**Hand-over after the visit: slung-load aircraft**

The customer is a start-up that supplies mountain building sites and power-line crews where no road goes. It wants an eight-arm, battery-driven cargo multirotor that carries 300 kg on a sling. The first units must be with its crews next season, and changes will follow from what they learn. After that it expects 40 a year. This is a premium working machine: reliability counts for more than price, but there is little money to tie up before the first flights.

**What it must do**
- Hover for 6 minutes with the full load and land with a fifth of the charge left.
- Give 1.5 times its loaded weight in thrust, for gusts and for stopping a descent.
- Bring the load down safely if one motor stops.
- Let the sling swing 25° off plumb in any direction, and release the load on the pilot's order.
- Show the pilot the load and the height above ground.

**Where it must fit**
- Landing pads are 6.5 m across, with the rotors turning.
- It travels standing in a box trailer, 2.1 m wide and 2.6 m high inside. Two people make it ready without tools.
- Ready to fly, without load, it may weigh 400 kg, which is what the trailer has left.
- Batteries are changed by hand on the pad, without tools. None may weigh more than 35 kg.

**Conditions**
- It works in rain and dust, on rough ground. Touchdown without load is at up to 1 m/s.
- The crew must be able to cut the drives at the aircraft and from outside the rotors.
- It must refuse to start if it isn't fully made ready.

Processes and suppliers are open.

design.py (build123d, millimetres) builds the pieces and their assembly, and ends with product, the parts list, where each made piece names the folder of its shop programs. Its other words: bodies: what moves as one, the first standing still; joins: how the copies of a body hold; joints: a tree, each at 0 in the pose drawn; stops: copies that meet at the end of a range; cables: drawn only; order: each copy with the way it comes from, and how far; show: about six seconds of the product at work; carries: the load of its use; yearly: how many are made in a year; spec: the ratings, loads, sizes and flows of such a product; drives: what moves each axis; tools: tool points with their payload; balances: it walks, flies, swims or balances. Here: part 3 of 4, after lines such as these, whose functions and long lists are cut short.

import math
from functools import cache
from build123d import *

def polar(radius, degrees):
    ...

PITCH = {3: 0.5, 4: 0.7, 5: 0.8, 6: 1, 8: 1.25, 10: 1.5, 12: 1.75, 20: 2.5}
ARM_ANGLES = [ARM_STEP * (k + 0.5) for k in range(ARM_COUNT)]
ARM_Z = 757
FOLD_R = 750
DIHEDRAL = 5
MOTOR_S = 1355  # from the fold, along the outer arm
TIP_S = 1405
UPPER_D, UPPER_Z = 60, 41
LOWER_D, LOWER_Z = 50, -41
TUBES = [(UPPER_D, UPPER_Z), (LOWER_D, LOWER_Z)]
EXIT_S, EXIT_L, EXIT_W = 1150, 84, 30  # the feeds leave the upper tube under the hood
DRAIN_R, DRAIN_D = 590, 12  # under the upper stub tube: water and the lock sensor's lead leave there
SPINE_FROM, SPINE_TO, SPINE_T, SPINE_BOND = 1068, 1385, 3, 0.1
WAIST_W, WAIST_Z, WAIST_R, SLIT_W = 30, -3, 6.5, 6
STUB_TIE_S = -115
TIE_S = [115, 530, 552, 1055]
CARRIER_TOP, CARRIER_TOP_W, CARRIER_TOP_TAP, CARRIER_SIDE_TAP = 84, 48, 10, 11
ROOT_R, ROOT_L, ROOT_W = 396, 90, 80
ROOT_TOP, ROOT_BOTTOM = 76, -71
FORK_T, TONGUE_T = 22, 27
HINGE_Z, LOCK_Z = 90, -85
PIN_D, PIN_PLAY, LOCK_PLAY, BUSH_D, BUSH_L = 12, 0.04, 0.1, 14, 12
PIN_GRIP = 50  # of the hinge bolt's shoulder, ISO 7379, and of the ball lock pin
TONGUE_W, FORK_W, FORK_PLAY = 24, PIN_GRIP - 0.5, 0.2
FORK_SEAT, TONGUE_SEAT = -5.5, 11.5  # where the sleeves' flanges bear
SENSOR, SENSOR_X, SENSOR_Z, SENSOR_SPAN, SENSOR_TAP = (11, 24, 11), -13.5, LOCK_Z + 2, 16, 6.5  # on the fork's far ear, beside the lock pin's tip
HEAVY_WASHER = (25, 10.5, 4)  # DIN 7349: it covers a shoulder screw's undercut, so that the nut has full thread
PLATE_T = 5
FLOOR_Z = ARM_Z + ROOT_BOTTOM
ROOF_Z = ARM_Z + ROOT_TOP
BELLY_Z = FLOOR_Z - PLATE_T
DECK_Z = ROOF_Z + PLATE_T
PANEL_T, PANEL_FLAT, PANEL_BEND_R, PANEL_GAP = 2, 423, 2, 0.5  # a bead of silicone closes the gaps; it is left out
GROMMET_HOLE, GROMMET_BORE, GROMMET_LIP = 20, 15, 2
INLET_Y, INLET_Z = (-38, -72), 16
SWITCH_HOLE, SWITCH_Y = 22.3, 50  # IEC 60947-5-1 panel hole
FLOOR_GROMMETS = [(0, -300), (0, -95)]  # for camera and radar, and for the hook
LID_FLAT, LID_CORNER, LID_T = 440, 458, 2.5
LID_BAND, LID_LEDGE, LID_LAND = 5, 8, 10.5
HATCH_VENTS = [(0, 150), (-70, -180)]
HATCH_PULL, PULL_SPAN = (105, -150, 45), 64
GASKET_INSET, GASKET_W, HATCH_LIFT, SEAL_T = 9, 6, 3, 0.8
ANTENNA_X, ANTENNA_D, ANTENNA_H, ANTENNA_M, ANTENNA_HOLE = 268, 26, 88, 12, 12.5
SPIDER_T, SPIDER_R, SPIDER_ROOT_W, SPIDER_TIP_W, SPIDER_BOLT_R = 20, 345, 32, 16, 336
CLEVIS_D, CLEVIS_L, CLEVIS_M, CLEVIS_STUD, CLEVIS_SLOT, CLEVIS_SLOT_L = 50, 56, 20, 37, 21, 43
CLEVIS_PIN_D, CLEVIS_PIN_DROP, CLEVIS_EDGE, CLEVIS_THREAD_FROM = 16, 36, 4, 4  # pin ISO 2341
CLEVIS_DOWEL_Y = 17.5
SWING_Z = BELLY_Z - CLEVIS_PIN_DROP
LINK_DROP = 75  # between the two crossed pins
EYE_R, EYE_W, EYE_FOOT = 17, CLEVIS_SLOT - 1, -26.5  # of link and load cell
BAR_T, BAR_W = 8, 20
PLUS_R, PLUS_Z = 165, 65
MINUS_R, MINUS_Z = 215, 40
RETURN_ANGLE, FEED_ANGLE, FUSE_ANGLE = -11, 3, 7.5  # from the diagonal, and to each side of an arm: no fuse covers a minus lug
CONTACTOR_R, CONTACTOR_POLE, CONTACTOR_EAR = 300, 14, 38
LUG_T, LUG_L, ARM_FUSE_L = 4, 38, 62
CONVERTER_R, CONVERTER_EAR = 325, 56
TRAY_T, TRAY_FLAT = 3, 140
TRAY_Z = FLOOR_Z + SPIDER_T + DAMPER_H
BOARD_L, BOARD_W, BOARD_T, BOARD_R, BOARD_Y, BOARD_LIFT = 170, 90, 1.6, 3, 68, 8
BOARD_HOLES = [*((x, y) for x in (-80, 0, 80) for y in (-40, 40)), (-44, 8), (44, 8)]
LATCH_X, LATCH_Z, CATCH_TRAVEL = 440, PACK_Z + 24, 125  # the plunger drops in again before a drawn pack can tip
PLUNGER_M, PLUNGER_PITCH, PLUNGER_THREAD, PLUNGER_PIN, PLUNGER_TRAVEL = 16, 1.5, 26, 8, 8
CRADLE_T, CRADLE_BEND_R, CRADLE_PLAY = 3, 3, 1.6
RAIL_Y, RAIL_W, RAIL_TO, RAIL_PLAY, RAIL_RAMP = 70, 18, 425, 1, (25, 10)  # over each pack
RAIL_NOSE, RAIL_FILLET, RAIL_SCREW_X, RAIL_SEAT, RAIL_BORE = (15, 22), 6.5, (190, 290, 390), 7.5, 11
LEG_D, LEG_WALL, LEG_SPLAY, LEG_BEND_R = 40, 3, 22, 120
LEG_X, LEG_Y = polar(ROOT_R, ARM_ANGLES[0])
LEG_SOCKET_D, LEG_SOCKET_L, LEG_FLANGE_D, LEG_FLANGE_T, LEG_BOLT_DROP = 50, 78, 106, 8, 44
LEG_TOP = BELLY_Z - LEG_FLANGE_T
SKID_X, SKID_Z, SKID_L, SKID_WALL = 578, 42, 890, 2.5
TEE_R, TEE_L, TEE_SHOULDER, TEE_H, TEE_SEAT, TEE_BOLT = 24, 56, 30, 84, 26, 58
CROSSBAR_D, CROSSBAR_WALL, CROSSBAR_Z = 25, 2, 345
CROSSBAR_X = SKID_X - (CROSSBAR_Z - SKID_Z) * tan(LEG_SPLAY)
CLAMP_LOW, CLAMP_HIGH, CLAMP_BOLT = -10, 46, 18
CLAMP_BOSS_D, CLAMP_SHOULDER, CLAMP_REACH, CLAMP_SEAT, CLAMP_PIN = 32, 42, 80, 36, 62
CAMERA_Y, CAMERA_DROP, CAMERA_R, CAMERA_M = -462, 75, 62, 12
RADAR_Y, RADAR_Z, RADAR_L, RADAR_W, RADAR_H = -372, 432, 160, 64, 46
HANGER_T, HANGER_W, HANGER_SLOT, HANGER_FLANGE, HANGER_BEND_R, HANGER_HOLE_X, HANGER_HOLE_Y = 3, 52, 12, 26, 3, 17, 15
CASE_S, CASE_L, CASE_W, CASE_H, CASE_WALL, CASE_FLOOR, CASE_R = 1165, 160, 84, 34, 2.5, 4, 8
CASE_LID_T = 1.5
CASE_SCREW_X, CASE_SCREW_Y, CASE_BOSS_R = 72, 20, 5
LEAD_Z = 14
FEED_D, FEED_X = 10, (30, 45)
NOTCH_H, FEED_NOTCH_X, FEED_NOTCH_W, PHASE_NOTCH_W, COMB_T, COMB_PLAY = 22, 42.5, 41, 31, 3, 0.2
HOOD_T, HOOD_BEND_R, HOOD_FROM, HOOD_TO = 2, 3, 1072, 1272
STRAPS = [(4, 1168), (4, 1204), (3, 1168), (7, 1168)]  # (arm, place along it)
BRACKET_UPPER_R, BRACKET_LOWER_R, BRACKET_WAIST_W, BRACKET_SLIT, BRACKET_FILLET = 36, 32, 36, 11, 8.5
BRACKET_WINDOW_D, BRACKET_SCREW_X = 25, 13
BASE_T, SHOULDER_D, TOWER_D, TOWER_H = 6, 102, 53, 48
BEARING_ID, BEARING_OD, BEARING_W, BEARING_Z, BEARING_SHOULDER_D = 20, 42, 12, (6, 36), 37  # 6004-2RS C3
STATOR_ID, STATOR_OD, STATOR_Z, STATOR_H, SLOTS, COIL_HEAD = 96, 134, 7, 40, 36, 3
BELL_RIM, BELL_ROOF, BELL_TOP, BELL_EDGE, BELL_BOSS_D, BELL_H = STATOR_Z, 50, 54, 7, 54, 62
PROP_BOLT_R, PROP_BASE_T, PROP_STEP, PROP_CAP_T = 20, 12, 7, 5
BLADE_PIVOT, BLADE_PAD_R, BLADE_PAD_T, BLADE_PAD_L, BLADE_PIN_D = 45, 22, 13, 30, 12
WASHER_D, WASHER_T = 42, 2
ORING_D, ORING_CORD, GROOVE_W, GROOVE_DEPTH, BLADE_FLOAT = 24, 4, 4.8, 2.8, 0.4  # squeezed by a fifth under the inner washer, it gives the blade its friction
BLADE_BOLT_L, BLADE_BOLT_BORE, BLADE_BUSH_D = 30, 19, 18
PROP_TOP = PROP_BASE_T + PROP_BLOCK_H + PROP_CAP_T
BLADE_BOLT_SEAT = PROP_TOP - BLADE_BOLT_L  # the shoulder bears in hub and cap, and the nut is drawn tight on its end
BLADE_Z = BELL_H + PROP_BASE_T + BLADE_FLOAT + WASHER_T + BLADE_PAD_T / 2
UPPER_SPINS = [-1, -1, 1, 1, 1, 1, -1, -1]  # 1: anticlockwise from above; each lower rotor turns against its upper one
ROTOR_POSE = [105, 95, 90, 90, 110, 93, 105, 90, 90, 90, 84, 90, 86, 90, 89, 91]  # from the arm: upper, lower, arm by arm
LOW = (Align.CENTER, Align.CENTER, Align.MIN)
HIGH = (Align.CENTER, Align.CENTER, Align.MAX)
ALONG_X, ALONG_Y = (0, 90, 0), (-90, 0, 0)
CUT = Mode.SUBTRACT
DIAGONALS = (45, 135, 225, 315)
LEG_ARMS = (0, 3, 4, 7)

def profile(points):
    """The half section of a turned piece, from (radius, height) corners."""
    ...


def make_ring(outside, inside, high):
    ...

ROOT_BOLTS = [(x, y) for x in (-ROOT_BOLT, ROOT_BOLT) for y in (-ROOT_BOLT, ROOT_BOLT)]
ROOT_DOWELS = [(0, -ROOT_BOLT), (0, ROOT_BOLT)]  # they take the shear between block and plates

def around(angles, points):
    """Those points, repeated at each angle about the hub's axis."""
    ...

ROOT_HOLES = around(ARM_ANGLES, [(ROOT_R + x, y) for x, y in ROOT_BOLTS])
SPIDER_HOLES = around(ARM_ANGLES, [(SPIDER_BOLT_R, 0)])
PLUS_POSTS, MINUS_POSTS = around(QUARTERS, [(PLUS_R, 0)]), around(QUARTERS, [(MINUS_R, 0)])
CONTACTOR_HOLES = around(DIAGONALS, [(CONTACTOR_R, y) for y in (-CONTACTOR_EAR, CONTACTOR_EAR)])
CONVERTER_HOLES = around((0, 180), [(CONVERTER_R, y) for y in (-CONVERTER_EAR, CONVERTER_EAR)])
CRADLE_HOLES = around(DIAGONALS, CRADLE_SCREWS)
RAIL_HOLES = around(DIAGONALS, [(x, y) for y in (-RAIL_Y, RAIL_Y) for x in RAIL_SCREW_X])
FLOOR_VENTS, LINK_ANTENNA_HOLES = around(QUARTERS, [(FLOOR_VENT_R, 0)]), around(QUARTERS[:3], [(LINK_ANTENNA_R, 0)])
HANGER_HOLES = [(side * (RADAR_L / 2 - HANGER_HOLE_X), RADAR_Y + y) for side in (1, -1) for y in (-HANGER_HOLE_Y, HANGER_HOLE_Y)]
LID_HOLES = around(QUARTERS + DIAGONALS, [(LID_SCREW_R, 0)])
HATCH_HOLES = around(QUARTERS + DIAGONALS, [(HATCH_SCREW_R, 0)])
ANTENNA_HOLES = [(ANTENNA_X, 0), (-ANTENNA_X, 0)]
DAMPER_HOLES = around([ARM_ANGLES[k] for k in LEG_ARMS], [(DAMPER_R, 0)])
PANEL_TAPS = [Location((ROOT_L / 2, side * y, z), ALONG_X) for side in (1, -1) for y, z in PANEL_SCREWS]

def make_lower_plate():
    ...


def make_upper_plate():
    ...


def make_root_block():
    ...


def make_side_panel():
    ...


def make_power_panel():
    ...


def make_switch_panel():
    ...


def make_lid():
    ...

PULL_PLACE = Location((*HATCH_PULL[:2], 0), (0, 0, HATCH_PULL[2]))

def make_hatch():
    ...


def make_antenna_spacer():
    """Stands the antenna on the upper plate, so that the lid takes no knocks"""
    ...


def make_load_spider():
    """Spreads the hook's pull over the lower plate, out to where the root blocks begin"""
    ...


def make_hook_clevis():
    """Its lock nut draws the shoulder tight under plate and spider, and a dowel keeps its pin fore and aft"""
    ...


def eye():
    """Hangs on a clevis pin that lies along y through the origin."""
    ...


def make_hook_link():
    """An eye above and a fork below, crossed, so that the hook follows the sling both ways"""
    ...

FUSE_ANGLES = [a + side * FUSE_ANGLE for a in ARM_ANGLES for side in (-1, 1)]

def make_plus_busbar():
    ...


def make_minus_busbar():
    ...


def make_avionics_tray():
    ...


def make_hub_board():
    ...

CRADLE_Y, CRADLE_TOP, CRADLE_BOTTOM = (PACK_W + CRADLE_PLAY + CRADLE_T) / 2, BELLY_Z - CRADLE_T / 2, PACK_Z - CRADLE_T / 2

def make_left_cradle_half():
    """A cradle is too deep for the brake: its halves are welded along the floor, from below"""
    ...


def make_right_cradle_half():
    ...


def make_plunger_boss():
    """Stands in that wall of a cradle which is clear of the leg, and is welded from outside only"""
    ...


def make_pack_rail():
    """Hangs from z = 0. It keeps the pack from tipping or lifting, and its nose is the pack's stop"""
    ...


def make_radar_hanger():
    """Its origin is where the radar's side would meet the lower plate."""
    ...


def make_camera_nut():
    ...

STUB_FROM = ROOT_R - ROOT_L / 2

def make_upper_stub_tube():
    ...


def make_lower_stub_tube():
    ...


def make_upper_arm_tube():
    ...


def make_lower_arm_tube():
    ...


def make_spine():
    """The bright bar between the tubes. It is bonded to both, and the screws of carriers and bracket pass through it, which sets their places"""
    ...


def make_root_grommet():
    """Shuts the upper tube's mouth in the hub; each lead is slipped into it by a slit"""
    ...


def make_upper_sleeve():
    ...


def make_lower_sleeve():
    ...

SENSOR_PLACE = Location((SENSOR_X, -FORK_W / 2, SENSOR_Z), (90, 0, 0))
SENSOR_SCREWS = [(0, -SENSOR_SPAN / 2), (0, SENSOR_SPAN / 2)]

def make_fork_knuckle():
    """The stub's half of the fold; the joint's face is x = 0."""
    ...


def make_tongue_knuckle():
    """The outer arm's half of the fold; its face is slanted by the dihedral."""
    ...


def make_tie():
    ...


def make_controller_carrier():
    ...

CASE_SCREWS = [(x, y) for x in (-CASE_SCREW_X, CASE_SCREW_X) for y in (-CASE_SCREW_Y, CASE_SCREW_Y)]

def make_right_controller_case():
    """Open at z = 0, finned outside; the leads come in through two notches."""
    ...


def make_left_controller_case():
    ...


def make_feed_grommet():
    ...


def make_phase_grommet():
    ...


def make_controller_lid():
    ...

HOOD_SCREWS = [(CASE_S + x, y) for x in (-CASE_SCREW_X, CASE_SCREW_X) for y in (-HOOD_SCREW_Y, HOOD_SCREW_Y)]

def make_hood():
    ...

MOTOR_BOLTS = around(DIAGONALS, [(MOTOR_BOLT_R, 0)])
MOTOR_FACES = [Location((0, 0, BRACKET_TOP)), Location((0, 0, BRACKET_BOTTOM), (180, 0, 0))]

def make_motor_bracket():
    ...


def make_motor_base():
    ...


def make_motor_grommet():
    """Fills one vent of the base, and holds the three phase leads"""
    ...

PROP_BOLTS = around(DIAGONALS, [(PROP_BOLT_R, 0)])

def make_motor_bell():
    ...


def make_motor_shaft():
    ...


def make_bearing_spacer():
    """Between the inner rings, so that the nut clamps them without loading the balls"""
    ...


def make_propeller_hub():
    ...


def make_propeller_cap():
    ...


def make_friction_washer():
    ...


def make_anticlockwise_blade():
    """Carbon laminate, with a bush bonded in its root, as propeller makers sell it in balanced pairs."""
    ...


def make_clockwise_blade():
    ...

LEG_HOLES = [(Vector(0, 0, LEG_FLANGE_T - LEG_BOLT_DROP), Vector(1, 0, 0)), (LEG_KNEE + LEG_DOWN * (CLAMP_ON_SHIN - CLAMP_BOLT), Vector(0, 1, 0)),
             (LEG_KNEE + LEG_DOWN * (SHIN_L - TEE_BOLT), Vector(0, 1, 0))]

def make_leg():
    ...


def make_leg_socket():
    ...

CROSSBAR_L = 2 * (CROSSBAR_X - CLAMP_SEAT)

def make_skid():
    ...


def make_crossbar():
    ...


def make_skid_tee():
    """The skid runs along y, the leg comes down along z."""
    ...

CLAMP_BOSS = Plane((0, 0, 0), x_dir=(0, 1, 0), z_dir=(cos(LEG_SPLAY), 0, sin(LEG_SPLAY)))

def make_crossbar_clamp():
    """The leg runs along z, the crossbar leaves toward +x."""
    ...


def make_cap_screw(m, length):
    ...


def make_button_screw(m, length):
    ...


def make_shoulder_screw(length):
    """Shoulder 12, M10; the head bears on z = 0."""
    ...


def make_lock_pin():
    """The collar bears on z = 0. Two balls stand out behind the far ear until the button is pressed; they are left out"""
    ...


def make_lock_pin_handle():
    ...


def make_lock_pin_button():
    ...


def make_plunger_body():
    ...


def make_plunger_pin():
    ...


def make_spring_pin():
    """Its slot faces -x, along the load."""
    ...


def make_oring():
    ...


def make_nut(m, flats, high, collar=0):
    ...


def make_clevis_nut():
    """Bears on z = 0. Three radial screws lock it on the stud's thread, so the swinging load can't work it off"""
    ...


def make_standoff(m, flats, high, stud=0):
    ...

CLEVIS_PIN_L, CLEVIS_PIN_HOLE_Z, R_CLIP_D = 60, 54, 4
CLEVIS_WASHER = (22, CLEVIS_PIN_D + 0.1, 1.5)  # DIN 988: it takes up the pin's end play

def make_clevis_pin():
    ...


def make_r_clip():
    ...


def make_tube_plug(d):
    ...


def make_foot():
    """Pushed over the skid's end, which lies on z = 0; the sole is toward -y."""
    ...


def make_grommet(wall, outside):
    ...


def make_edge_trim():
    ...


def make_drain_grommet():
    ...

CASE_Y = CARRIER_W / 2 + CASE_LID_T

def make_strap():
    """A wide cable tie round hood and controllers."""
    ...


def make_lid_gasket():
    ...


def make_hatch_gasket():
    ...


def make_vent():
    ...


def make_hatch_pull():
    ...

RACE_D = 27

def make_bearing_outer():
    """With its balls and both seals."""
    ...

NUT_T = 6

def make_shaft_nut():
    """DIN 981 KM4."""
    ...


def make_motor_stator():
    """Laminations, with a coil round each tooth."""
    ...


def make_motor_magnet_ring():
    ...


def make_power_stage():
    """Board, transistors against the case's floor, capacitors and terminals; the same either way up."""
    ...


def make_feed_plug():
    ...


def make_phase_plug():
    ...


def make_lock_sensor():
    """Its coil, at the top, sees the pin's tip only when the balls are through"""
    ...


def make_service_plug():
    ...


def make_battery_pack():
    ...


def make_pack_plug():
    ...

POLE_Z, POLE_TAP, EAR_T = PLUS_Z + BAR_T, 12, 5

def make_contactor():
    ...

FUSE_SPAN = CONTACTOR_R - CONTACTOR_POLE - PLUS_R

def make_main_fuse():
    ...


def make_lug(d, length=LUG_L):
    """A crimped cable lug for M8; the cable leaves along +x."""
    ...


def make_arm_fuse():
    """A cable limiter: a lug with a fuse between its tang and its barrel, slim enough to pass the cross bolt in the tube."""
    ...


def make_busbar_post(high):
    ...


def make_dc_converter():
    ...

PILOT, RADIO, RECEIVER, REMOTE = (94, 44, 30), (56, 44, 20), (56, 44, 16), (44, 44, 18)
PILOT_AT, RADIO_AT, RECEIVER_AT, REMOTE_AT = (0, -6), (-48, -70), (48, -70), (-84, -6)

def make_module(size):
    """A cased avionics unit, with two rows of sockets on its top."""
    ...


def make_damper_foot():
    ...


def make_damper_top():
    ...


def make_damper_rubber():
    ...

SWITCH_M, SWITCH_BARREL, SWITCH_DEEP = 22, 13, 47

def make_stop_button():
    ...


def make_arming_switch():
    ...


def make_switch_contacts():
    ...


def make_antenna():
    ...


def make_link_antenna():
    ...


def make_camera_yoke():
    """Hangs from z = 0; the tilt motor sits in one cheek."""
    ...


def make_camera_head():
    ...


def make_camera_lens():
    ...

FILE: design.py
RADAR_SCREW_PLACES = [Location((side * RADAR_L / 2, y, RADAR_H / 2), (0, 90 * side, 0)) for side in (1, -1) for y in (-HANGER_HOLE_Y, HANGER_HOLE_Y)]


@cache
def make_radar_altimeter():
    with BuildPart() as radar:
        Box(RADAR_L, RADAR_W, RADAR_H, align=LOW)
        chamfer(radar.edges().filter_by(Axis.X), 5)
        with GridLocations(46, 0, 3, 1):
            Cone(9, 15, 16, align=HIGH)  # horns
        with Locations((0, -RADAR_W / 2, RADAR_H / 2)):
            Box(110, 4, 14, mode=CUT)
        with Locations(*RADAR_SCREW_PLACES):
            Cylinder(2.5, 10, align=HIGH, mode=CUT)
    return radar.part


# The hook's heights count from the link's lower pin
CELL_D, CELL_BOTTOM, HOOK_TOP, HOOK_W, HOOK_SEAT, THROAT_W, THROAT_H = 44, -80, -104, 44, -215, 22, 30
SWIVEL = [(10, HOOK_TOP), (10, CELL_BOTTOM - 16), (13, CELL_BOTTOM - 16), (13, CELL_BOTTOM - 8), (0, CELL_BOTTOM - 8)]
BEAM_AT, BEAM_R, BEAM_T, BEAM_PIN_D, BEAM_RANGE = (-23, -222), 11.5, 18, 12, 80
SEAR_AT, SEAR_R, SEAR_LAP, SEAR_PIN_D, SEAR_RANGE = (37, -198), 26, 4, 10, 30
CHEEK = (math.sqrt((CLEVIS_D / 2 - CLEVIS_EDGE) ** 2 - (CLEVIS_SLOT / 2) ** 2), CLEVIS_L - CLEVIS_PIN_DROP)  # a fork's corner, which the foot of the eye in it meets
SWING_RANGE = round(math.degrees(math.atan2(*CHEEK) - math.acos(-EYE_FOOT / math.hypot(*CHEEK))), 1)


@cache
def make_load_cell():
    """Hangs by its eye, which is the origin; the swivel, with its slip ring, is below it."""
    with BuildPart() as cell:
        revolve(profile([(0, EYE_FOOT), (CELL_D / 2, EYE_FOOT), (CELL_D / 2, CELL_BOTTOM), (18, CELL_BOTTOM - 4), (18, HOOK_TOP + 0.5), (0, HOOK_TOP + 0.5)]))
        revolve(profile([(0, HOOK_TOP), *((r + 0.05, z) for r, z in SWIVEL[:-1]), SWIVEL[-1]]), mode=CUT)
        extrude(eye(), amount=EYE_W / 2, both=True)
    return cell.part


@cache
def make_hook_body():
    """Holds the servo. The sling's ring lies in the throat, which the beam shuts from below."""
    low, back, front = BEAM_AT[1] - 16, BEAM_AT[0] - 22, SEAR_AT[0] + 18
    with BuildPart() as body:
        with BuildSketch(Plane.XZ) as side:
            Polygon((-30, HOOK_TOP), (back, HOOK_TOP - 22), (back, low), (-THROAT_W / 2, low), (THROAT_W / 2, HOOK_SEAT - 3), (SEAR_AT[0], low), (front, low),
                    (front, HOOK_TOP - 30), (30, HOOK_TOP), align=None)
            with Locations((0, HOOK_SEAT)):
                SlotOverall(2 * THROAT_H, THROAT_W, rotation=90, mode=CUT)
        extrude(amount=HOOK_W / 2, both=True)
        revolve(profile([(0, HOOK_TOP), *SWIVEL]))
        with BuildSketch(Plane.XZ):
            with Locations(BEAM_AT):
                heel, toe = around([-BEAM_RANGE], [(0, -BEAM_R), (4 * BEAM_R, -BEAM_R)])  # the open beam lies against this wall
                Polygon(heel, toe, (2 * front, toe[1]), (2 * front, HOOK_SEAT - BEAM_AT[1]), (0, HOOK_SEAT - BEAM_AT[1]), align=None)
                Circle(BEAM_R + 0.5)
            with Locations((SEAR_AT[0] - 11, SEAR_AT[1] + 12)):
                Rectangle(front, 2 * SEAR_R, align=(Align.MIN, Align.MAX))
        extrude(amount=(BEAM_T + 1) / 2, both=True, mode=CUT)
        for d, (x, z) in ((BEAM_PIN_D, BEAM_AT), (SEAR_PIN_D, SEAR_AT)):
            with Locations((x, 0, z)):
                Cylinder((d + 0.1) / 2, HOOK_W, rotation=ALONG_Y, mode=CUT)
    return body.part


@cache
def make_hook_beam():
    """Turns about the origin, which lies beside the ring: the load opens it, and slides off its straight top. It is shut by hand."""
    seat, (x, z) = HOOK_SEAT - BEAM_AT[1], (SEAR_AT[0] - BEAM_AT[0], SEAR_AT[1] - BEAM_AT[1])
    with BuildPart() as beam:
        with BuildSketch(Plane.XZ):
            with Locations((x, z)):
                Circle(SEAR_R)
            with Locations((x + SEAR_LAP, seat)):
                Rectangle(3 * SEAR_LAP, SEAR_R, align=Align.MAX, mode=Mode.INTERSECT)
            Polygon((0, seat), (0, -BEAM_R), (2 * BEAM_R, -BEAM_R), (x - 2 * SEAR_LAP, z - SEAR_R), (x - 2 * SEAR_LAP, seat), align=None)
            Circle(BEAM_R)
        extrude(amount=BEAM_T / 2, both=True)
        Cylinder(BEAM_PIN_D / 2, HOOK_W, rotation=ALONG_Y)
    return beam.part


@cache
def make_hook_latch():
    """The servo's output. Its sear is an arc about the origin, so the beam's tip can't turn it, and the servo works against friction only."""
    with BuildPart() as latch:
        with BuildSketch(Plane.XZ):
            Polygon((-SEAR_LAP, -20), (-SEAR_LAP, -SEAR_R - 4), (2, -SEAR_R - 9), (14, -SEAR_R - 9), (14, -20), align=None)
            Circle(SEAR_R, mode=CUT)
            Polygon((0, 0), (0, -9), (SEAR_LAP + 1, -14), (SEAR_LAP + 1, -SEAR_R), (14, -SEAR_R), (14, -10), (9, 0), align=None)
            Circle(9)
        extrude(amount=BEAM_T / 2, both=True)
        Cylinder(SEAR_PIN_D / 2, HOOK_W, rotation=ALONG_Y)
    return latch.part


# ---------------------------------------------------------------- where the copies stand

TO_X, TO_MINUS_X, TO_Y, TO_MINUS_Y, DOWN = Rot(0, 90, 0), Rot(0, -90, 0), Rot(-90, 0, 0), Rot(90, 0, 0), Rot(180, 0, 0)  # where a piece's z points


def each(frames, *places):
    return [frame * place for frame in frames for place in places]


def at(points, z, turn=Rot(0, 0, 0)):
    return [Pos(x, y, z) * turn for x, y in points]


def turned(angles, *places):
    return each([Rot(0, 0, a) for a in angles], *places)


SPOKES = turned(ARM_ANGLES, Pos(0, 0, 0))
ROOTS = each(SPOKES, Pos(0, 0, ARM_Z))
FOLDS = each(ROOTS, Pos(FOLD_R, 0, 0))
ARMS = each(FOLDS, Rot(0, -DIHEDRAL, 0))
STUB_TIES, ARM_TIES = each(FOLDS, Pos(STUB_TIE_S, 0, 0)), each(ARMS, *[Pos(s, 0, 0) for s in TIE_S])
CARRIERS = each(ARMS, Pos(CASE_S - CASE_SCREW_X, 0, 0), Pos(CASE_S + CASE_SCREW_X, 0, 0))
CASES = each(ARMS, Pos(CASE_S, -CASE_Y, LOWER_Z) * TO_MINUS_Y, Pos(CASE_S, CASE_Y, LOWER_Z) * TO_Y)  # right, left
BRACKETS = each(ARMS, Pos(MOTOR_S, 0, 0))
MOTORS = each(BRACKETS, *MOTOR_FACES)  # upper, lower
ROTORS = [motor * Rot(0, 0, -pose if i % 2 else pose) for i, (motor, pose) in enumerate(zip(MOTORS, ROTOR_POSE))]
SPINS = [way * spin for spin in UPPER_SPINS for way in (1, -1)]
BLADE_SEATS = each(ROTORS, *turned((0, 180), Pos(BLADE_PIVOT, 0, BELL_H)))
PIVOTS = each(BLADE_SEATS, Pos(0, 0, BLADE_Z - BELL_H))
BLADES = [pivot * DOWN if j // 2 % 2 else pivot for j, pivot in enumerate(PIVOTS)]
CLOCKWISE, ANTICLOCKWISE = ([place for j, place in enumerate(BLADES) if SPINS[j // 2] == spin] for spin in (-1, 1))
BAYS = turned(DIAGONALS, Pos(0, 0, 0))
LATCHES = [bay * Pos(LATCH_X, side * (CRADLE_Y - CRADLE_T / 2), LATCH_Z) * Rot(-90 * side, 0, 0) for bay, side in zip(BAYS, (1, -1, 1, -1))]
SIDES = turned((0, 180), Pos(0, 0, 0))
LEG_FRAMES = each(SIDES, Pos(0, LEG_Y, 0), Pos(0, -LEG_Y, 0))
LEGS = each(LEG_FRAMES, Pos(LEG_X, 0, LEG_TOP))
TEES = each(LEG_FRAMES, Pos(SKID_X, 0, SKID_Z) * Rot(0, -LEG_SPLAY, 0))
CLAMPS = each(LEG_FRAMES, Pos(CROSSBAR_X, 0, CROSSBAR_Z) * Rot(0, -LEG_SPLAY, 0) * Rot(0, 0, 180))
SKIDS = each(SIDES, Pos(SKID_X, -SKID_L / 2, SKID_Z) * Rot(0, -LEG_SPLAY, 0) * Rot(0, 0, 90))
CLAMP_PIN_AT = Pos(CLAMP_BOSS.z_dir * CLAMP_PIN)
GEAR_BOLTS = [  # each bolt's middle, with z along it, and half its grip
    *[(place, LEG_SOCKET_D / 2) for place in each(LEGS, Pos(LEG_HOLES[0][0]) * TO_MINUS_X)],
    *[(place, TEE_R) for place in each(CLAMPS, Pos(0, 0, CLAMP_BOLT) * TO_Y)],
    *[(place, TEE_R - 0.5) for place in each(TEES, Pos(0, 0, TEE_BOLT) * TO_Y)],
    *[(place, TEE_R) for place in each(TEES, TO_X)]]
CROSSBAR_BOLTS = [(place, CLAMP_BOSS_D / 2) for place in each(CLAMPS, CLAMP_PIN_AT * TO_Y)]
PLUS_TOP, MINUS_TOP = FLOOR_Z + PLUS_Z + BAR_T, FLOOR_Z + MINUS_Z + BAR_T
ARM_FUSES = turned(FUSE_ANGLES, Pos(PLUS_R, 0, PLUS_TOP))
FEED_LUGS = each(SPOKES, *[Pos(*polar(MINUS_R, side * FEED_ANGLE), MINUS_TOP) for side in (-1, 1)])
INLET_SLANT = math.degrees(math.atan2(INLET_Y[0], PANEL_FLAT - CONTACTOR_R))
PACK_LUGS = each(BAYS, Pos(CONTACTOR_R + CONTACTOR_POLE, 0, PLUS_TOP) * Rot(0, 0, INLET_SLANT), Rot(0, 0, RETURN_ANGLE) * Pos(MINUS_R, 0, MINUS_TOP))
FUSES = each(BAYS, Pos(PLUS_R + FUSE_SPAN / 2, 0, PLUS_TOP))
CONTACTORS = each(BAYS, Pos(CONTACTOR_R, 0, FLOOR_Z))
CONVERTERS = each(SIDES, Pos(CONVERTER_R, 0, FLOOR_Z))
DAMPERS = at(DAMPER_HOLES, FLOOR_Z + SPIDER_T)
TRAY_TOP = Pos(0, 0, TRAY_Z + TRAY_T)
BOARD = TRAY_TOP * Pos(0, BOARD_Y, BOARD_LIFT)
SWITCHES = turned([90], *[Pos(PANEL_FLAT + PANEL_T, y, ARM_Z) * TO_X for y in (SWITCH_Y, -SWITCH_Y)])
LEDGE_Z = DECK_Z + LID_LEDGE + LID_T
HATCH_Z = LEDGE_Z + HATCH_LIFT
LID_SEALS, HATCH_SEALS = at(LID_HOLES, DECK_Z + LID_BAND + LID_T), at(HATCH_HOLES, HATCH_Z + LID_T)
ANTENNAS = at(ANTENNA_HOLES, DECK_Z + LID_LAND + LID_T)
PULL = Pos(0, 0, HATCH_Z + LID_T) * PULL_PLACE
YOKE = Pos(0, CAMERA_Y, BELLY_Z)
CAMERA = YOKE * Pos(0, 0, -CAMERA_DROP)
RADAR = Pos(0, RADAR_Y, RADAR_Z)
LINK = Pos(0, 0, SWING_Z)
HOOK = LINK * Pos(0, 0, -LINK_DROP)
CELL = HOOK * Rot(0, 0, 90)
BEAM, SEAR = (HOOK * Pos(x, 0, z) for x, z in (BEAM_AT, SEAR_AT))
CLEVIS_PINS = each([LINK, CELL], Pos(0, -CLEVIS_D / 2, 0) * TO_MINUS_Y)
SENSORS = each(FOLDS, SENSOR_PLACE)
HINGE_ENDS = each(FOLDS, Pos(0, FORK_W / 2 - PIN_GRIP, HINGE_Z) * TO_MINUS_Y)
LOCKS = each(FOLDS, Pos(0, FORK_W / 2, LOCK_Z) * TO_Y)
UNDER_ROOTS = [Pos(ROOT_R + x, y, ROOT_BOTTOM - PLATE_T) * DOWN for x, y in ROOT_BOLTS]

PLACES = {
    "Lower plate": [Pos(0, 0, BELLY_Z)],
    "Upper plate": [Pos(0, 0, ROOF_Z)],
    "Root block": each(ROOTS, Pos(ROOT_R, 0, 0)),
    "Upper root screw": at(ROOT_HOLES, DECK_Z),
    "Lower root screw": each([root for k, root in enumerate(ROOTS) if k not in LEG_ARMS], *UNDER_ROOTS),
    "Leg screw": each(each([ROOTS[k] for k in LEG_ARMS], *UNDER_ROOTS), Pos(0, 0, LEG_FLANGE_T)),
    "Spring pin": [*each(ROOTS, *[Pos(ROOT_R + x, y, ROOT_BOTTOM - PLATE_T) * DOWN for x, y in ROOT_DOWELS]),
                   *each(ROOTS, *[Pos(ROOT_R + x, y, ROOT_TOP + PLATE_T) for x, y in ROOT_DOWELS]), Pos(0, CLEVIS_DOWEL_Y, FLOOR_Z)],
    "Cross bolt": each(ROOTS, *[Pos(ROOT_R, ROOT_W / 2, z) * TO_Y for _, z in TUBES]),
    "Side panel": turned((0, 180, 270), Pos(0, 0, ARM_Z)),
    "Switch panel": turned([90], Pos(0, 0, ARM_Z)),
    "Power panel": turned(DIAGONALS, Pos(0, 0, ARM_Z)),
    "Panel screw": each(ROOTS, *[Pos(ROOT_R + PANEL_T, 0, 0) * tap for tap in PANEL_TAPS]),
    "Panel grommet": each(BAYS, *[Pos(PANEL_FLAT + PANEL_T, y, ARM_Z + INLET_Z) * TO_X for y in INLET_Y]),
    "Plate grommet": at(FLOOR_GROMMETS, FLOOR_Z),
    "Floor vent": at(FLOOR_VENTS, BELLY_Z, DOWN),
    "Link antenna": at(LINK_ANTENNA_HOLES, BELLY_Z, DOWN),
    "Link antenna nut": at(LINK_ANTENNA_HOLES, FLOOR_Z),
    "Lid gasket": [Pos(0, 0, DECK_Z)],
    "Lid spacer": at(LID_HOLES, DECK_Z),
    "Hatch standoff": at(HATCH_HOLES, DECK_Z),
    "Lid": [Pos(0, 0, DECK_Z)],
    "Sealing washer": LID_SEALS + HATCH_SEALS,
    "Lid screw": each(LID_SEALS, Pos(0, 0, SEAL_T)),
    "Hatch spacer": at(HATCH_HOLES, LEDGE_Z),
    "Hatch gasket": [Pos(0, 0, LEDGE_Z)],
    "Hatch": [Pos(0, 0, HATCH_Z)],
    "Hatch screw": each(HATCH_SEALS, Pos(0, 0, SEAL_T)),
    "Hatch vent": at(HATCH_VENTS, HATCH_Z + LID_T),
    "Hatch pull": [PULL],
    "Pull screw": each([PULL], *at([(-PULL_SPAN / 2, 0), (PULL_SPAN / 2, 0)], -LID_T, DOWN)),
    "Antenna": ANTENNAS,
    "Antenna spacer": at(ANTENNA_HOLES, DECK_Z),
    "Antenna nut": at(ANTENNA_HOLES, ROOF_Z, DOWN),
    "Load spider": [Pos(0, 0, FLOOR_Z)],
    "Spider screw": at(SPIDER_HOLES, BELLY_Z, DOWN),
    "Hook clevis": [Pos(0, 0, BELLY_Z)],
    "Clevis nut": [Pos(0, 0, FLOOR_Z + SPIDER_T)],
    "Clevis pin": CLEVIS_PINS,
    "Clevis washer": each(CLEVIS_PINS, Pos(0, 0, -CLEVIS_D) * DOWN),
    "R clip": each(CLEVIS_PINS, Pos(0, 0, -CLEVIS_PIN_HOLE_Z) * DOWN),
    "Hook link": [LINK],
    "Load cell": [CELL],
    "Hook body": [HOOK],
    "Hook beam": [BEAM],
    "Hook latch": [SEAR],
    "Plus post": at(PLUS_POSTS, FLOOR_Z),
    "Minus post": at(MINUS_POSTS, FLOOR_Z),
    "Post screw": at(PLUS_POSTS + MINUS_POSTS, BELLY_Z, DOWN) + at(PLUS_POSTS, PLUS_TOP) + at(MINUS_POSTS, MINUS_TOP),
    "Plus busbar": [Pos(0, 0, FLOOR_Z + PLUS_Z)],
    "Minus busbar": [Pos(0, 0, FLOOR_Z + MINUS_Z)],
    "Contactor": CONTACTORS,
    "Contactor screw": at(CONTACTOR_HOLES, FLOOR_Z + EAR_T),
    "Main fuse": FUSES,
    "Arm fuse": ARM_FUSES,
    "Feed lug": FEED_LUGS,
    "Pack lug": PACK_LUGS,
    "Terminal screw": each(ARM_FUSES + FEED_LUGS + PACK_LUGS + each(FUSES, Pos(-FUSE_SPAN / 2, 0, 0), Pos(FUSE_SPAN / 2, 0, 0)), Pos(0, 0, LUG_T)),
    "DC converter": CONVERTERS,
    "Converter screw": at(CONVERTER_HOLES, FLOOR_Z + 3),
    "Damper foot": DAMPERS,
    "Damper rubber": DAMPERS,
    "Damper top": DAMPERS,
    "Avionics tray": [Pos(0, 0, TRAY_Z)],
    "Tray screw": at(DAMPER_HOLES, TRAY_Z + TRAY_T),
    "Board standoff": each([BOARD], *at(BOARD_HOLES, -BOARD_LIFT)),
    "Hub board": [BOARD],
    "Board screw": each([BOARD], *at(BOARD_HOLES, -BOARD_LIFT - TRAY_T, DOWN), *at(BOARD_HOLES, BOARD_T)),
    "Flight controller": [TRAY_TOP * Pos(*PILOT_AT)],
    "Radio": [TRAY_TOP * Pos(*RADIO_AT)],
    "Positioning receiver": [TRAY_TOP * Pos(*RECEIVER_AT)],
    "Remote stop receiver": [TRAY_TOP * Pos(*REMOTE_AT)],
    "Stop button": SWITCHES[:1],
    "Arming switch": SWITCHES[1:],
    "Stop button nut": each(SWITCHES[:1], Pos(0, 0, -PANEL_T) * DOWN),
    "Arming switch nut": each(SWITCHES[1:], Pos(0, 0, -PANEL_T) * DOWN),
    "Stop button contacts": SWITCHES[:1],
    "Arming switch contacts": SWITCHES[1:],
    "Left cradle half": BAYS,
    "Right cradle half": BAYS,
    "Cradle screw": at(CRADLE_HOLES, BELLY_Z - CRADLE_T, DOWN),
    "Battery pack": BAYS,
    "Pack plug": BAYS,
    "Pack rail": each(BAYS, Pos(0, -RAIL_Y, BELLY_Z), Pos(0, RAIL_Y, BELLY_Z)),
    "Rail screw": at(RAIL_HOLES, BELLY_Z - RAIL_SEAT, DOWN),
    "Plunger boss": LATCHES,
    "Plunger body": each(LATCHES, Pos(0, 0, PLUNGER_THREAD)),
    "Plunger pin": each(LATCHES, Pos(0, 0, PLUNGER_THREAD)),
    "Camera yoke": [YOKE],
    "Camera head": [CAMERA],
    "Camera lens": [CAMERA * Pos(0, 6 - CAMERA_R, 0) * TO_MINUS_Y],
    "Camera nut": [YOKE * Pos(0, 0, PLATE_T)],
    "Radar hanger": each([Pos(0, RADAR_Y, BELLY_Z)], *turned((0, 180), Pos(RADAR_L / 2, 0, 0))),
    "Hanger screw": at(HANGER_HOLES, BELLY_Z - HANGER_T, DOWN),
    "Radar altimeter": [RADAR],
    "Radar screw": each(each([RADAR], *RADAR_SCREW_PLACES), Pos(0, 0, HANGER_T)),
    "Leg socket": each(LEGS, Pos(0, 0, LEG_FLANGE_T)),
    "Leg": LEGS,
    "Crossbar clamp": CLAMPS,
    "Crossbar": [Pos(-CROSSBAR_L / 2, y, CROSSBAR_Z) for y in (LEG_Y, -LEG_Y)],
    "Skid tee": TEES,
    "Skid": SKIDS,
    "Foot": each(each(SIDES, Pos(SKID_X, 0, SKID_Z)), *turned((0, 180), Pos(0, -SKID_L / 2, 0) * TO_MINUS_Y)),
    "Gear bolt": [place * Pos(0, 0, half) for place, half in GEAR_BOLTS],
    "Crossbar bolt": [place * Pos(0, 0, half) for place, half in CROSSBAR_BOLTS],
    "Gear nut": [place * DOWN * Pos(0, 0, half) for place, half in GEAR_BOLTS + CROSSBAR_BOLTS],
    "Upper stub tube": each(ROOTS, Pos(STUB_FROM, 0, UPPER_Z)),
    "Lower stub tube": each(ROOTS, Pos(STUB_FROM, 0, LOWER_Z)),
    "Root grommet": each(ROOTS, Pos(0, 0, UPPER_Z) * Plane.YZ.offset(STUB_FROM).location),
    "Drain grommet": each(ROOTS, Pos(DRAIN_R, 0, UPPER_Z) * Rot(90, 0, 0)),
    "Fork knuckle": FOLDS,
    "Lock sensor": SENSORS,
    "Sensor screw": each(SENSORS, *at(SENSOR_SCREWS, SENSOR[2])),
    "Tongue knuckle": ARMS,
    "Upper sleeve": each(FOLDS, Pos(FORK_SEAT, 0, UPPER_Z) * TO_MINUS_X) + each(ARMS, Pos(TONGUE_SEAT, 0, UPPER_Z) * TO_X),
    "Lower sleeve": each(FOLDS, Pos(FORK_SEAT, 0, LOWER_Z) * TO_MINUS_X) + each(ARMS, Pos(TONGUE_SEAT, 0, LOWER_Z) * TO_X),
    "Hinge bush": each(FOLDS, Pos(0, 0, HINGE_Z) * TO_Y, Pos(0, 0, HINGE_Z) * TO_MINUS_Y),
    "Hinge bolt": each(FOLDS, Pos(0, FORK_W / 2, HINGE_Z) * TO_Y),
    "Hinge washer": HINGE_ENDS,
    "Hinge nut": each(HINGE_ENDS, Pos(0, 0, HEAVY_WASHER[2])),
    "Lock pin": LOCKS,
    "Lock pin handle": LOCKS,
    "Lock pin button": LOCKS,
    "Upper arm tube": each(ARMS, Pos(TONGUE_T, 0, UPPER_Z)),
    "Lower arm tube": each(ARMS, Pos(TONGUE_T, 0, LOWER_Z)),
    "Upper tube plug": each(ARMS, Pos(TIP_S, 0, UPPER_Z) * TO_X),
    "Lower tube plug": each(ROOTS, Pos(STUB_FROM, 0, LOWER_Z) * TO_MINUS_X) + each(ARMS, Pos(TIP_S, 0, LOWER_Z) * TO_X),
    "Spine": each(ARMS, Pos(0, SPINE_T / 2, 0) * TO_MINUS_Y),
    "Edge trim": each(ARMS, *[Pos(EXIT_S, 0, UPPER_Z) * Rot(0, 0, a) for a in (0, 180)]),
    "Tie": STUB_TIES + ARM_TIES,
    "Tie screw": each(STUB_TIES + ARM_TIES, Pos(0, WAIST_W / 2, WAIST_Z) * TO_Y),
    "Controller carrier": CARRIERS,
    "Carrier screw": each(CARRIERS, Pos(0, WAIST_W / 2, WAIST_Z) * TO_Y),
    "Right controller case": CASES[::2],
    "Left controller case": CASES[1::2],
    "Controller lid": each(CASES, Pos(0, 0, -CASE_LID_T)),
    "Feed grommet": [case * Pos(0, COMB_T - CASE_W / 2 if i % 2 else CASE_W / 2, 0) * Rot(90, 0, 0) for i, case in enumerate(CASES)],
    "Phase grommet": each(CASES, Plane.YZ.offset(CASE_L / 2 - COMB_T).location),
    "Speed controller": CASES,
    "Service plug": CASES,

    "Feed plug": [case * Pos(0, side * CASE_W / 2, LEAD_Z) * Rot(-90 * side, 0, 0) for i, case in enumerate(CASES) for side in [(-1) ** i]],
    "Phase plug": each(CASES, Pos(0, 0, LEAD_Z) * Plane.YZ.offset(CASE_L / 2).location),
    "Case screw": each(CASES, *at(CASE_SCREWS, CASE_H)),
    "Hood": ARMS,
    "Hood screw": each(ARMS, *at(HOOD_SCREWS, CARRIER_TOP + HOOD_T)),
    "Strap": [ARMS[k] * Pos(s, 0, 0) for k, s in STRAPS],
    "Motor bracket": BRACKETS,
    "Bracket screw": each(BRACKETS, *[Pos(x, BRACKET_WAIST_W / 2, WAIST_Z) * TO_Y for x in (-BRACKET_SCREW_X, BRACKET_SCREW_X)]),
    "Motor base": MOTORS,
    "Motor screw": each(MOTORS, *at(MOTOR_BOLTS, BASE_T)),
    "Motor grommet": MOTORS,
    "Motor stator": MOTORS,
    "Bearing outer ring": each(MOTORS, *[Pos(0, 0, z) for z in BEARING_Z]),
    "Bearing inner ring": each(ROTORS, *[Pos(0, 0, z) for z in BEARING_Z]),
    "Bearing spacer": each(ROTORS, Pos(0, 0, BEARING_Z[0] + BEARING_W)),
    "Support ring": each(ROTORS, Pos(0, 0, TOWER_H)),
    "Motor shaft": ROTORS,
    "Shaft nut": each(ROTORS, Pos(0, 0, BEARING_Z[0] - NUT_T)),
    "Motor bell": ROTORS,
    "Motor rotor": ROTORS,
    "Propeller hub": each(ROTORS, Pos(0, 0, BELL_H)),
    "Propeller cap": each(ROTORS, Pos(0, 0, BELL_H + PROP_TOP - PROP_CAP_T)),
    "Propeller screw": each(ROTORS, *at(PROP_BOLTS, BELL_H + PROP_TOP)),
    "Friction ring": each(BLADE_SEATS, Pos(0, 0, PROP_BASE_T - GROOVE_DEPTH + ORING_CORD / 2)),
    "Friction washer": each(PIVOTS, Pos(0, 0, -BLADE_PAD_T / 2 - WASHER_T), Pos(0, 0, BLADE_PAD_T / 2)),
    "Blade bolt": each(BLADE_SEATS, Pos(0, 0, BLADE_BOLT_SEAT) * DOWN),
    "Blade washer": each(BLADE_SEATS, Pos(0, 0, PROP_TOP)),
    "Blade nut": each(BLADE_SEATS, Pos(0, 0, PROP_TOP + HEAVY_WASHER[2])),
    "Clockwise blade": CLOCKWISE,
    "Anticlockwise blade": ANTICLOCKWISE,
    "Blade bush": each(PIVOTS, Pos(0, 0, -BLADE_PAD_T / 2)),
}

if __name__ == "__main__":
    assembly = Compound(children=[
        *[place * make_lower_plate() for place in PLACES["Lower plate"]],  # Lower plate
        *[place * make_upper_plate() for place in PLACES["Upper plate"]],  # Upper plate
        *[place * make_root_block() for place in PLACES["Root block"]],  # Root block
        *[place * make_button_screw(8, 16) for place in PLACES["Upper root screw"]],  # Upper root screw
        *[place * make_button_screw(8, 16) for place in PLACES["Lower root screw"]],  # Lower root screw
        *[place * make_button_screw(8, 25) for place in PLACES["Leg screw"]],  # Leg screw
        *[place * make_spring_pin() for place in PLACES["Spring pin"]],  # Spring pin
        *[place * make_cap_screw(6, 80) for place in PLACES["Cross bolt"]],  # Cross bolt
        *[place * make_side_panel() for place in PLACES["Side panel"]],  # Side panel
        *[place * make_switch_panel() for place in PLACES["Switch panel"]],  # Switch panel
        *[place * make_power_panel() for place in PLACES["Power panel"]],  # Power panel
        *[place * make_button_screw(4, 8) for place in PLACES["Panel screw"]],  # Panel screw
        *[place * make_grommet(PANEL_T, 25) for place in PLACES["Panel grommet"]],  # Panel grommet
        *[place * make_grommet(PLATE_T, 22.4) for place in PLACES["Plate grommet"]],  # Plate grommet
        *[place * make_vent() for place in PLACES["Floor vent"]],  # Floor vent
        *[place * make_link_antenna() for place in PLACES["Link antenna"]],  # Link antenna
        *[place * make_nut(ANTENNA_M, 17, 4) for place in PLACES["Link antenna nut"]],  # Link antenna nut
        *[place * make_lid_gasket() for place in PLACES["Lid gasket"]],  # Lid gasket
        *[place * make_ring(10, 4.3, LID_BAND) for place in PLACES["Lid spacer"]],  # Lid spacer
        *[place * make_standoff(4, 7, LID_LEDGE, 6) for place in PLACES["Hatch standoff"]],  # Hatch standoff
        *[place * make_lid() for place in PLACES["Lid"]],  # Lid
        *[place * make_ring(9, 4.3, SEAL_T) for place in PLACES["Sealing washer"]],  # Sealing washer
        *[place * make_button_screw(4, 14) for place in PLACES["Lid screw"]],  # Lid screw
        *[place * make_ring(10, 4.3, HATCH_LIFT) for place in PLACES["Hatch spacer"]],  # Hatch spacer
        *[place * make_hatch_gasket() for place in PLACES["Hatch gasket"]],  # Hatch gasket
        *[place * make_hatch() for place in PLACES["Hatch"]],  # Hatch
        *[place * make_button_screw(4, 14) for place in PLACES["Hatch screw"]],  # Hatch screw
        *[place * make_vent() for place in PLACES["Hatch vent"]],  # Hatch vent
        *[place * make_hatch_pull() for place in PLACES["Hatch pull"]],  # Hatch pull
        *[place * make_button_screw(4, 10) for place in PLACES["Pull screw"]],  # Pull screw
        *[place * make_antenna() for place in PLACES["Antenna"]],  # Antenna
        *[place * make_antenna_spacer() for place in PLACES["Antenna spacer"]],  # Antenna spacer
        *[place * make_nut(ANTENNA_M, 17, 4) for place in PLACES["Antenna nut"]],  # Antenna nut
        *[place * make_load_spider() for place in PLACES["Load spider"]],  # Load spider
        *[place * make_button_screw(6, 16) for place in PLACES["Spider screw"]],  # Spider screw
        *[place * make_hook_clevis() for place in PLACES["Hook clevis"]],  # Hook clevis
        *[place * make_clevis_nut() for place in PLACES["Clevis nut"]],  # Clevis nut
        *[place * make_clevis_pin() for place in PLACES["Clevis pin"]],  # Clevis pin
        *[place * make_ring(*CLEVIS_WASHER) for place in PLACES["Clevis washer"]],  # Clevis washer
        *[place * make_r_clip() for place in PLACES["R clip"]],  # R clip
        *[place * make_hook_link() for place in PLACES["Hook link"]],  # Hook link
        *[place * make_load_cell() for place in PLACES["Load cell"]],  # Load cell
        *[place * make_hook_body() for place in PLACES["Hook body"]],  # Hook body
        *[place * make_hook_beam() for place in PLACES["Hook beam"]],  # Hook beam
        *[place * make_hook_latch() for place in PLACES["Hook latch"]],  # Hook latch
        *[place * make_busbar_post(PLUS_Z) for place in PLACES["Plus post"]],  # Plus post
        *[place * make_busbar_post(MINUS_Z) for place in PLACES["Minus post"]],  # Minus post
        *[place * make_button_screw(8, 16) for place in PLACES["Post screw"]],  # Post screw
        *[place * make_plus_busbar() for place in PLACES["Plus busbar"]],  # Plus busbar
        *[place * make_minus_busbar() for place in PLACES["Minus busbar"]],  # Minus busbar
        *[place * make_contactor() for place in PLACES["Contactor"]],  # Contactor
        *[place * make_cap_screw(5, 10) for place in PLACES["Contactor screw"]],  # Contactor screw
        *[place * make_main_fuse() for place in PLACES["Main fuse"]],  # Main fuse
        *[place * make_arm_fuse() for place in PLACES["Arm fuse"]],  # Arm fuse
        *[place * make_lug(FEED_D + 1) for place in PLACES["Feed lug"]],  # Feed lug
        *[place * make_lug(GROMMET_BORE) for place in PLACES["Pack lug"]],  # Pack lug
        *[place * make_button_screw(8, 12) for place in PLACES["Terminal screw"]],  # Terminal screw
        *[place * make_dc_converter() for place in PLACES["DC converter"]],  # DC converter
        *[place * make_button_screw(4, 8) for place in PLACES["Converter screw"]],  # Converter screw
        *[place * make_damper_foot() for place in PLACES["Damper foot"]],  # Damper foot
        *[place * make_damper_rubber() for place in PLACES["Damper rubber"]],  # Damper rubber
        *[place * make_damper_top() for place in PLACES["Damper top"]],  # Damper top
        *[place * make_avionics_tray() for place in PLACES["Avionics tray"]],  # Avionics tray
        *[place * make_button_screw(4, 8) for place in PLACES["Tray screw"]],  # Tray screw
        *[place * make_standoff(3, 5.5, BOARD_LIFT) for place in PLACES["Board standoff"]],  # Board standoff
        *[place * make_hub_board() for place in PLACES["Hub board"]],  # Hub board
        *[place * make_button_screw(3, 6) for place in PLACES["Board screw"]],  # Board screw
        *[place * make_module(PILOT) for place in PLACES["Flight controller"]],  # Flight controller
        *[place * make_module(RADIO) for place in PLACES["Radio"]],  # Radio
        *[place * make_module(RECEIVER) for place in PLACES["Positioning receiver"]],  # Positioning receiver
        *[place * make_module(REMOTE) for place in PLACES["Remote stop receiver"]],  # Remote stop receiver
        *[place * make_stop_button() for place in PLACES["Stop button"]],  # Stop button
        *[place * make_arming_switch() for place in PLACES["Arming switch"]],  # Arming switch
        *[place * make_ring(29, SWITCH_M, 6) for place in PLACES["Stop button nut"]],  # Stop button nut
        *[place * make_ring(29, SWITCH_M, 6) for place in PLACES["Arming switch nut"]],  # Arming switch nut
        *[place * make_switch_contacts() for place in PLACES["Stop button contacts"]],  # Stop button contacts
        *[place * make_switch_contacts() for place in PLACES["Arming switch contacts"]],  # Arming switch contacts
        *[place * make_left_cradle_half() for place in PLACES["Left cradle half"]],  # Left cradle half
        *[place * make_right_cradle_half() for place in PLACES["Right cradle half"]],  # Right cradle half
        *[place * make_button_screw(5, 8) for place in PLACES["Cradle screw"]],  # Cradle screw
        *[place * make_battery_pack() for place in PLACES["Battery pack"]],  # Battery pack
        *[place * make_pack_plug() for place in PLACES["Pack plug"]],  # Pack plug
        *[place * make_pack_rail() for place in PLACES["Pack rail"]],  # Pack rail
        *[place * make_button_screw(5, 12) for place in PLACES["Rail screw"]],  # Rail screw
        *[place * make_plunger_boss() for place in PLACES["Plunger boss"]],  # Plunger boss
        *[place * make_plunger_body() for place in PLACES["Plunger body"]],  # Plunger body
        *[place * make_plunger_pin() for place in PLACES["Plunger pin"]],  # Plunger pin
        *[place * make_camera_yoke() for place in PLACES["Camera yoke"]],  # Camera yoke
        *[place * make_camera_head() for place in PLACES["Camera head"]],  # Camera head
        *[place * make_camera_lens() for place in PLACES["Camera lens"]],  # Camera lens
        *[place * make_camera_nut() for place in PLACES["Camera nut"]],  # Camera nut
        *[place * make_radar_hanger() for place in PLACES["Radar hanger"]],  # Radar hanger
        *[place * make_button_screw(5, 8) for place in PLACES["Hanger screw"]],  # Hanger screw
        *[place * make_radar_altimeter() for place in PLACES["Radar altimeter"]],  # Radar altimeter
        *[place * make_button_screw(5, 10) for place in PLACES["Radar screw"]],  # Radar screw
        *[place * make_leg_socket() for place in PLACES["Leg socket"]],  # Leg socket
        *[place * make_leg() for place in PLACES["Leg"]],  # Leg
        *[place * make_crossbar_clamp() for place in PLACES["Crossbar clamp"]],  # Crossbar clamp
        *[place * make_crossbar() for place in PLACES["Crossbar"]],  # Crossbar
        *[place * make_skid_tee() for place in PLACES["Skid tee"]],  # Skid tee
        *[place * make_skid() for place in PLACES["Skid"]],  # Skid
        *[place * make_foot() for place in PLACES["Foot"]],  # Foot
        *[place * make_button_screw(6, 60) for place in PLACES["Gear bolt"]],  # Gear bolt
        *[place * make_button_screw(6, 40) for place in PLACES["Crossbar bolt"]],  # Crossbar bolt
        *[place * make_nut(6, 10, 5.2, 1.8) for place in PLACES["Gear nut"]],  # Gear nut
        *[place * make_upper_stub_tube() for place in PLACES["Upper stub tube"]],  # Upper stub tube
        *[place * make_lower_stub_tube() for place in PLACES["Lower stub tube"]],  # Lower stub tube
        *[place * make_root_grommet() for place in PLACES["Root grommet"]],  # Root grommet
        *[place * make_drain_grommet() for place in PLACES["Drain grommet"]],  # Drain grommet
        *[place * make_fork_knuckle() for place in PLACES["Fork knuckle"]],  # Fork knuckle
        *[place * make_lock_sensor() for place in PLACES["Lock sensor"]],  # Lock sensor
        *[place * make_button_screw(3, 16) for place in PLACES["Sensor screw"]],  # Sensor screw
        *[place * make_tongue_knuckle() for place in PLACES["Tongue knuckle"]],  # Tongue knuckle
        *[place * make_upper_sleeve() for place in PLACES["Upper sleeve"]],  # Upper sleeve
        *[place * make_lower_sleeve() for place in PLACES["Lower sleeve"]],  # Lower sleeve
        *[place * make_ring(BUSH_D, PIN_D, BUSH_L) for place in PLACES["Hinge bush"]],  # Hinge bush
        *[place * make_shoulder_screw(PIN_GRIP) for place in PLACES["Hinge bolt"]],  # Hinge bolt
        *[place * make_ring(*HEAVY_WASHER) for place in PLACES["Hinge washer"]],  # Hinge washer
        *[place * make_nut(10, 16, 8.4, 3) for place in PLACES["Hinge nut"]],  # Hinge nut
        *[place * make_lock_pin() for place in PLACES["Lock pin"]],  # Lock pin
        *[place * make_lock_pin_handle() for place in PLACES["Lock pin handle"]],  # Lock pin handle
        *[place * make_lock_pin_button() for place in PLACES["Lock pin button"]],  # Lock pin button
        *[place * make_upper_arm_tube() for place in PLACES["Upper arm tube"]],  # Upper arm tube
        *[place * make_lower_arm_tube() for place in PLACES["Lower arm tube"]],  # Lower arm tube
        *[place * make_tube_plug(UPPER_D) for place in PLACES["Upper tube plug"]],  # Upper tube plug
        *[place * make_tube_plug(LOWER_D) for place in PLACES["Lower tube plug"]],  # Lower tube plug
        *[place * make_spine() for place in PLACES["Spine"]],  # Spine
        *[place * make_edge_trim() for place in PLACES["Edge trim"]],  # Edge trim
        *[place * make_tie() for place in PLACES["Tie"]],  # Tie
        *[place * make_cap_screw(6, 30) for place in PLACES["Tie screw"]],  # Tie screw
        *[place * make_controller_carrier() for place in PLACES["Controller carrier"]],  # Controller carrier
        *[place * make_cap_screw(6, 30) for place in PLACES["Carrier screw"]],  # Carrier screw
        *[place * make_right_controller_case() for place in PLACES["Right controller case"]],  # Right controller case
        *[place * make_left_controller_case() for place in PLACES["Left controller case"]],  # Left controller case
        *[place * make_controller_lid() for place in PLACES["Controller lid"]],  # Controller lid
        *[place * make_feed_grommet() for place in PLACES["Feed grommet"]],  # Feed grommet
        *[place * make_phase_grommet() for place in PLACES["Phase grommet"]],  # Phase grommet
        *[place * make_power_stage() for place in PLACES["Speed controller"]],  # Speed controller
        *[place * make_service_plug() for place in PLACES["Service plug"]],  # Service plug
        *[place * make_feed_plug() for place in PLACES["Feed plug"]],  # Feed plug
        *[place * make_phase_plug() for place in PLACES["Phase plug"]],  # Phase plug
        *[place * make_cap_screw(5, 45) for place in PLACES["Case screw"]],  # Case screw
        *[place * make_hood() for place in PLACES["Hood"]],  # Hood
        *[place * make_button_screw(4, 8) for place in PLACES["Hood screw"]],  # Hood screw
        *[place * make_strap() for place in PLACES["Strap"]],  # Strap
        *[place * make_motor_bracket() for place in PLACES["Motor bracket"]],  # Motor bracket
        *[place * make_cap_screw(6, 35) for place in PLACES["Bracket screw"]],  # Bracket screw
        *[place * make_motor_base() for place in PLACES["Motor base"]],  # Motor base
        *[place * make_cap_screw(6, 16) for place in PLACES["Motor screw"]],  # Motor screw
        *[place * make_motor_grommet() for place in PLACES["Motor grommet"]],  # Motor grommet
        *[place * make_motor_stator() for place in PLACES["Motor stator"]],  # Motor stator
        *[place * make_bearing_outer() for place in PLACES["Bearing outer ring"]],  # Bearing outer ring
        *[place * make_ring(RACE_D, BEARING_ID, BEARING_W) for place in PLACES["Bearing inner ring"]],  # Bearing inner ring
        *[place * make_bearing_spacer() for place in PLACES["Bearing spacer"]],  # Bearing spacer
        *[place * make_ring(28, BEARING_ID + 0.1, BELL_ROOF - TOWER_H) for place in PLACES["Support ring"]],  # Support ring
        *[place * make_motor_shaft() for place in PLACES["Motor shaft"]],  # Motor shaft
        *[place * make_shaft_nut() for place in PLACES["Shaft nut"]],  # Shaft nut
        *[place * make_motor_bell() for place in PLACES["Motor bell"]],  # Motor bell
        *[place * make_motor_magnet_ring() for place in PLACES["Motor rotor"]],  # Motor rotor
        *[place * make_propeller_hub() for place in PLACES["Propeller hub"]],  # Propeller hub
        *[place * make_propeller_cap() for place in PLACES["Propeller cap"]],  # Propeller cap
        *[place * make_cap_screw(6, 45) for place in PLACES["Propeller screw"]],  # Propeller screw
        *[place * make_oring() for place in PLACES["Friction ring"]],  # Friction ring
        *[place * make_friction_washer() for place in PLACES["Friction washer"]],  # Friction washer
        *[place * make_shoulder_screw(BLADE_BOLT_L) for place in PLACES["Blade bolt"]],  # Blade bolt
        *[place * make_ring(*HEAVY_WASHER) for place in PLACES["Blade washer"]],  # Blade washer
        *[place * make_nut(10, 16, 8.4, 3) for place in PLACES["Blade nut"]],  # Blade nut
        *[place * make_clockwise_blade() for place in PLACES["Clockwise blade"]],  # Clockwise blade
        *[place * make_anticlockwise_blade() for place in PLACES["Anticlockwise blade"]],  # Anticlockwise blade
        *[place * make_ring(BLADE_BUSH_D, BLADE_PIN_D + 0.05, BLADE_PAD_T) for place in PLACES["Blade bush"]],  # Blade bush
    ])

# ---------------------------------------------------------------- the product


def copies(name, part=0, of=1):
    """The names of a piece's copies: all of them, or those of one arm, motor or bay among so many."""
    count = len(PLACES[name]) // of
    return [f"{name}-{part * count + n + 1}" for n in range(count)]


def one(name, index=0):
    return f"{name}-{index + 1}"


def point(frame, *where):
    return [round(v, 3) for v in (frame * Pos(*where)).position]


def heading(frame, *way):
    return [round(v, 6) for v in ((frame * Pos(*way)).position - frame.position).normalized()]


def thread(male, d, start, end, pitch=None):
    return {"male": male, "d": d, "pitch": pitch or PITCH[d], "from": list(start), "to": list(end)}


def tapped_holes(d, places, depth):
    return [thread(False, d, point(place, 0, 0, 0), point(place, 0, 0, -depth)) for place in places]


def made(name, material, finish, **more):
    return {name: {"folder": name.lower().replace(" ", "_"), "material": material, "finish": finish, **more}}


def bought(name, what, material, finish, grams, **more):
    return {name: {"bought": what, "material": material, "finish": finish, "grams": grams, **more}}


def standard(size, *names, finish="blackened steel"):
    return {name: {"bought": size, "finish": finish} for name in names}


AL7075, AL6061, AL5052 = "aluminium 7075-T6", "aluminium 6061-T6", "aluminium 5052-H32"
ANODISED, BLACK, PLASTIC, RUBBER = "#1b1c1e anodised", "#1b1c1e paint", "#1b1c1e plastic", "black rubber"
BLADE = "folding propeller blade 57 x 20 inch, carbon laminate on a foam core, with bonded root bush, 3000 rpm, sold in balanced pairs of either hand"
MOTOR_KIT = f"frameless brushless outrunner motor {STATOR_OD} x {STATOR_H}, 36 slots, 42 poles, 42 rpm/V, 100 V, 10.5 kW, 21 kW peak"
CONTROLLER = "potted FOC motor driver board 24S 100 V, 200 A, 300 A peak, isolated throttle and telemetry line, with sockets for all leads and a capped service socket"
GIMBAL = "gimbal camera with tilt servo motor and rangefinder, Ethernet video, 12 V 15 W"
CARGO_HOOK = "electric cargo hook 9 kN with geared servo actuator, rotary sear, load cell and swivel with slip ring, 12 V 20 W"
DAMPER = "silicone gel mount 15 x 15 M4, 2.5 N/mm, stud 10 mm and tapped hole"
LOCK_PIN = "ball lock pin 12 x 50, round handle, stainless, 62 kN double shear"
STOP = "sealed mushroom stop switch for a 22.3 hole, latching, 2 NC, 10 A"
KEY = "sealed key-operated arming switch for a 22.3 hole, 2 NO, 10 A"
ANTENNA = "helical positioning antenna 26 x 88, sealed base with M12 x 24 stud and nut"
LINK_ANTENNA = "sleeve dipole antenna 13 x 140, sealed base with M12 x 12 stud and nut"
PLUNGER = "index plunger M16x1.5, pin 8, travel 8, no rest position"
WASHER = "heavy washer 10.5 x 25 x 4, DIN 7349, 300 HV"
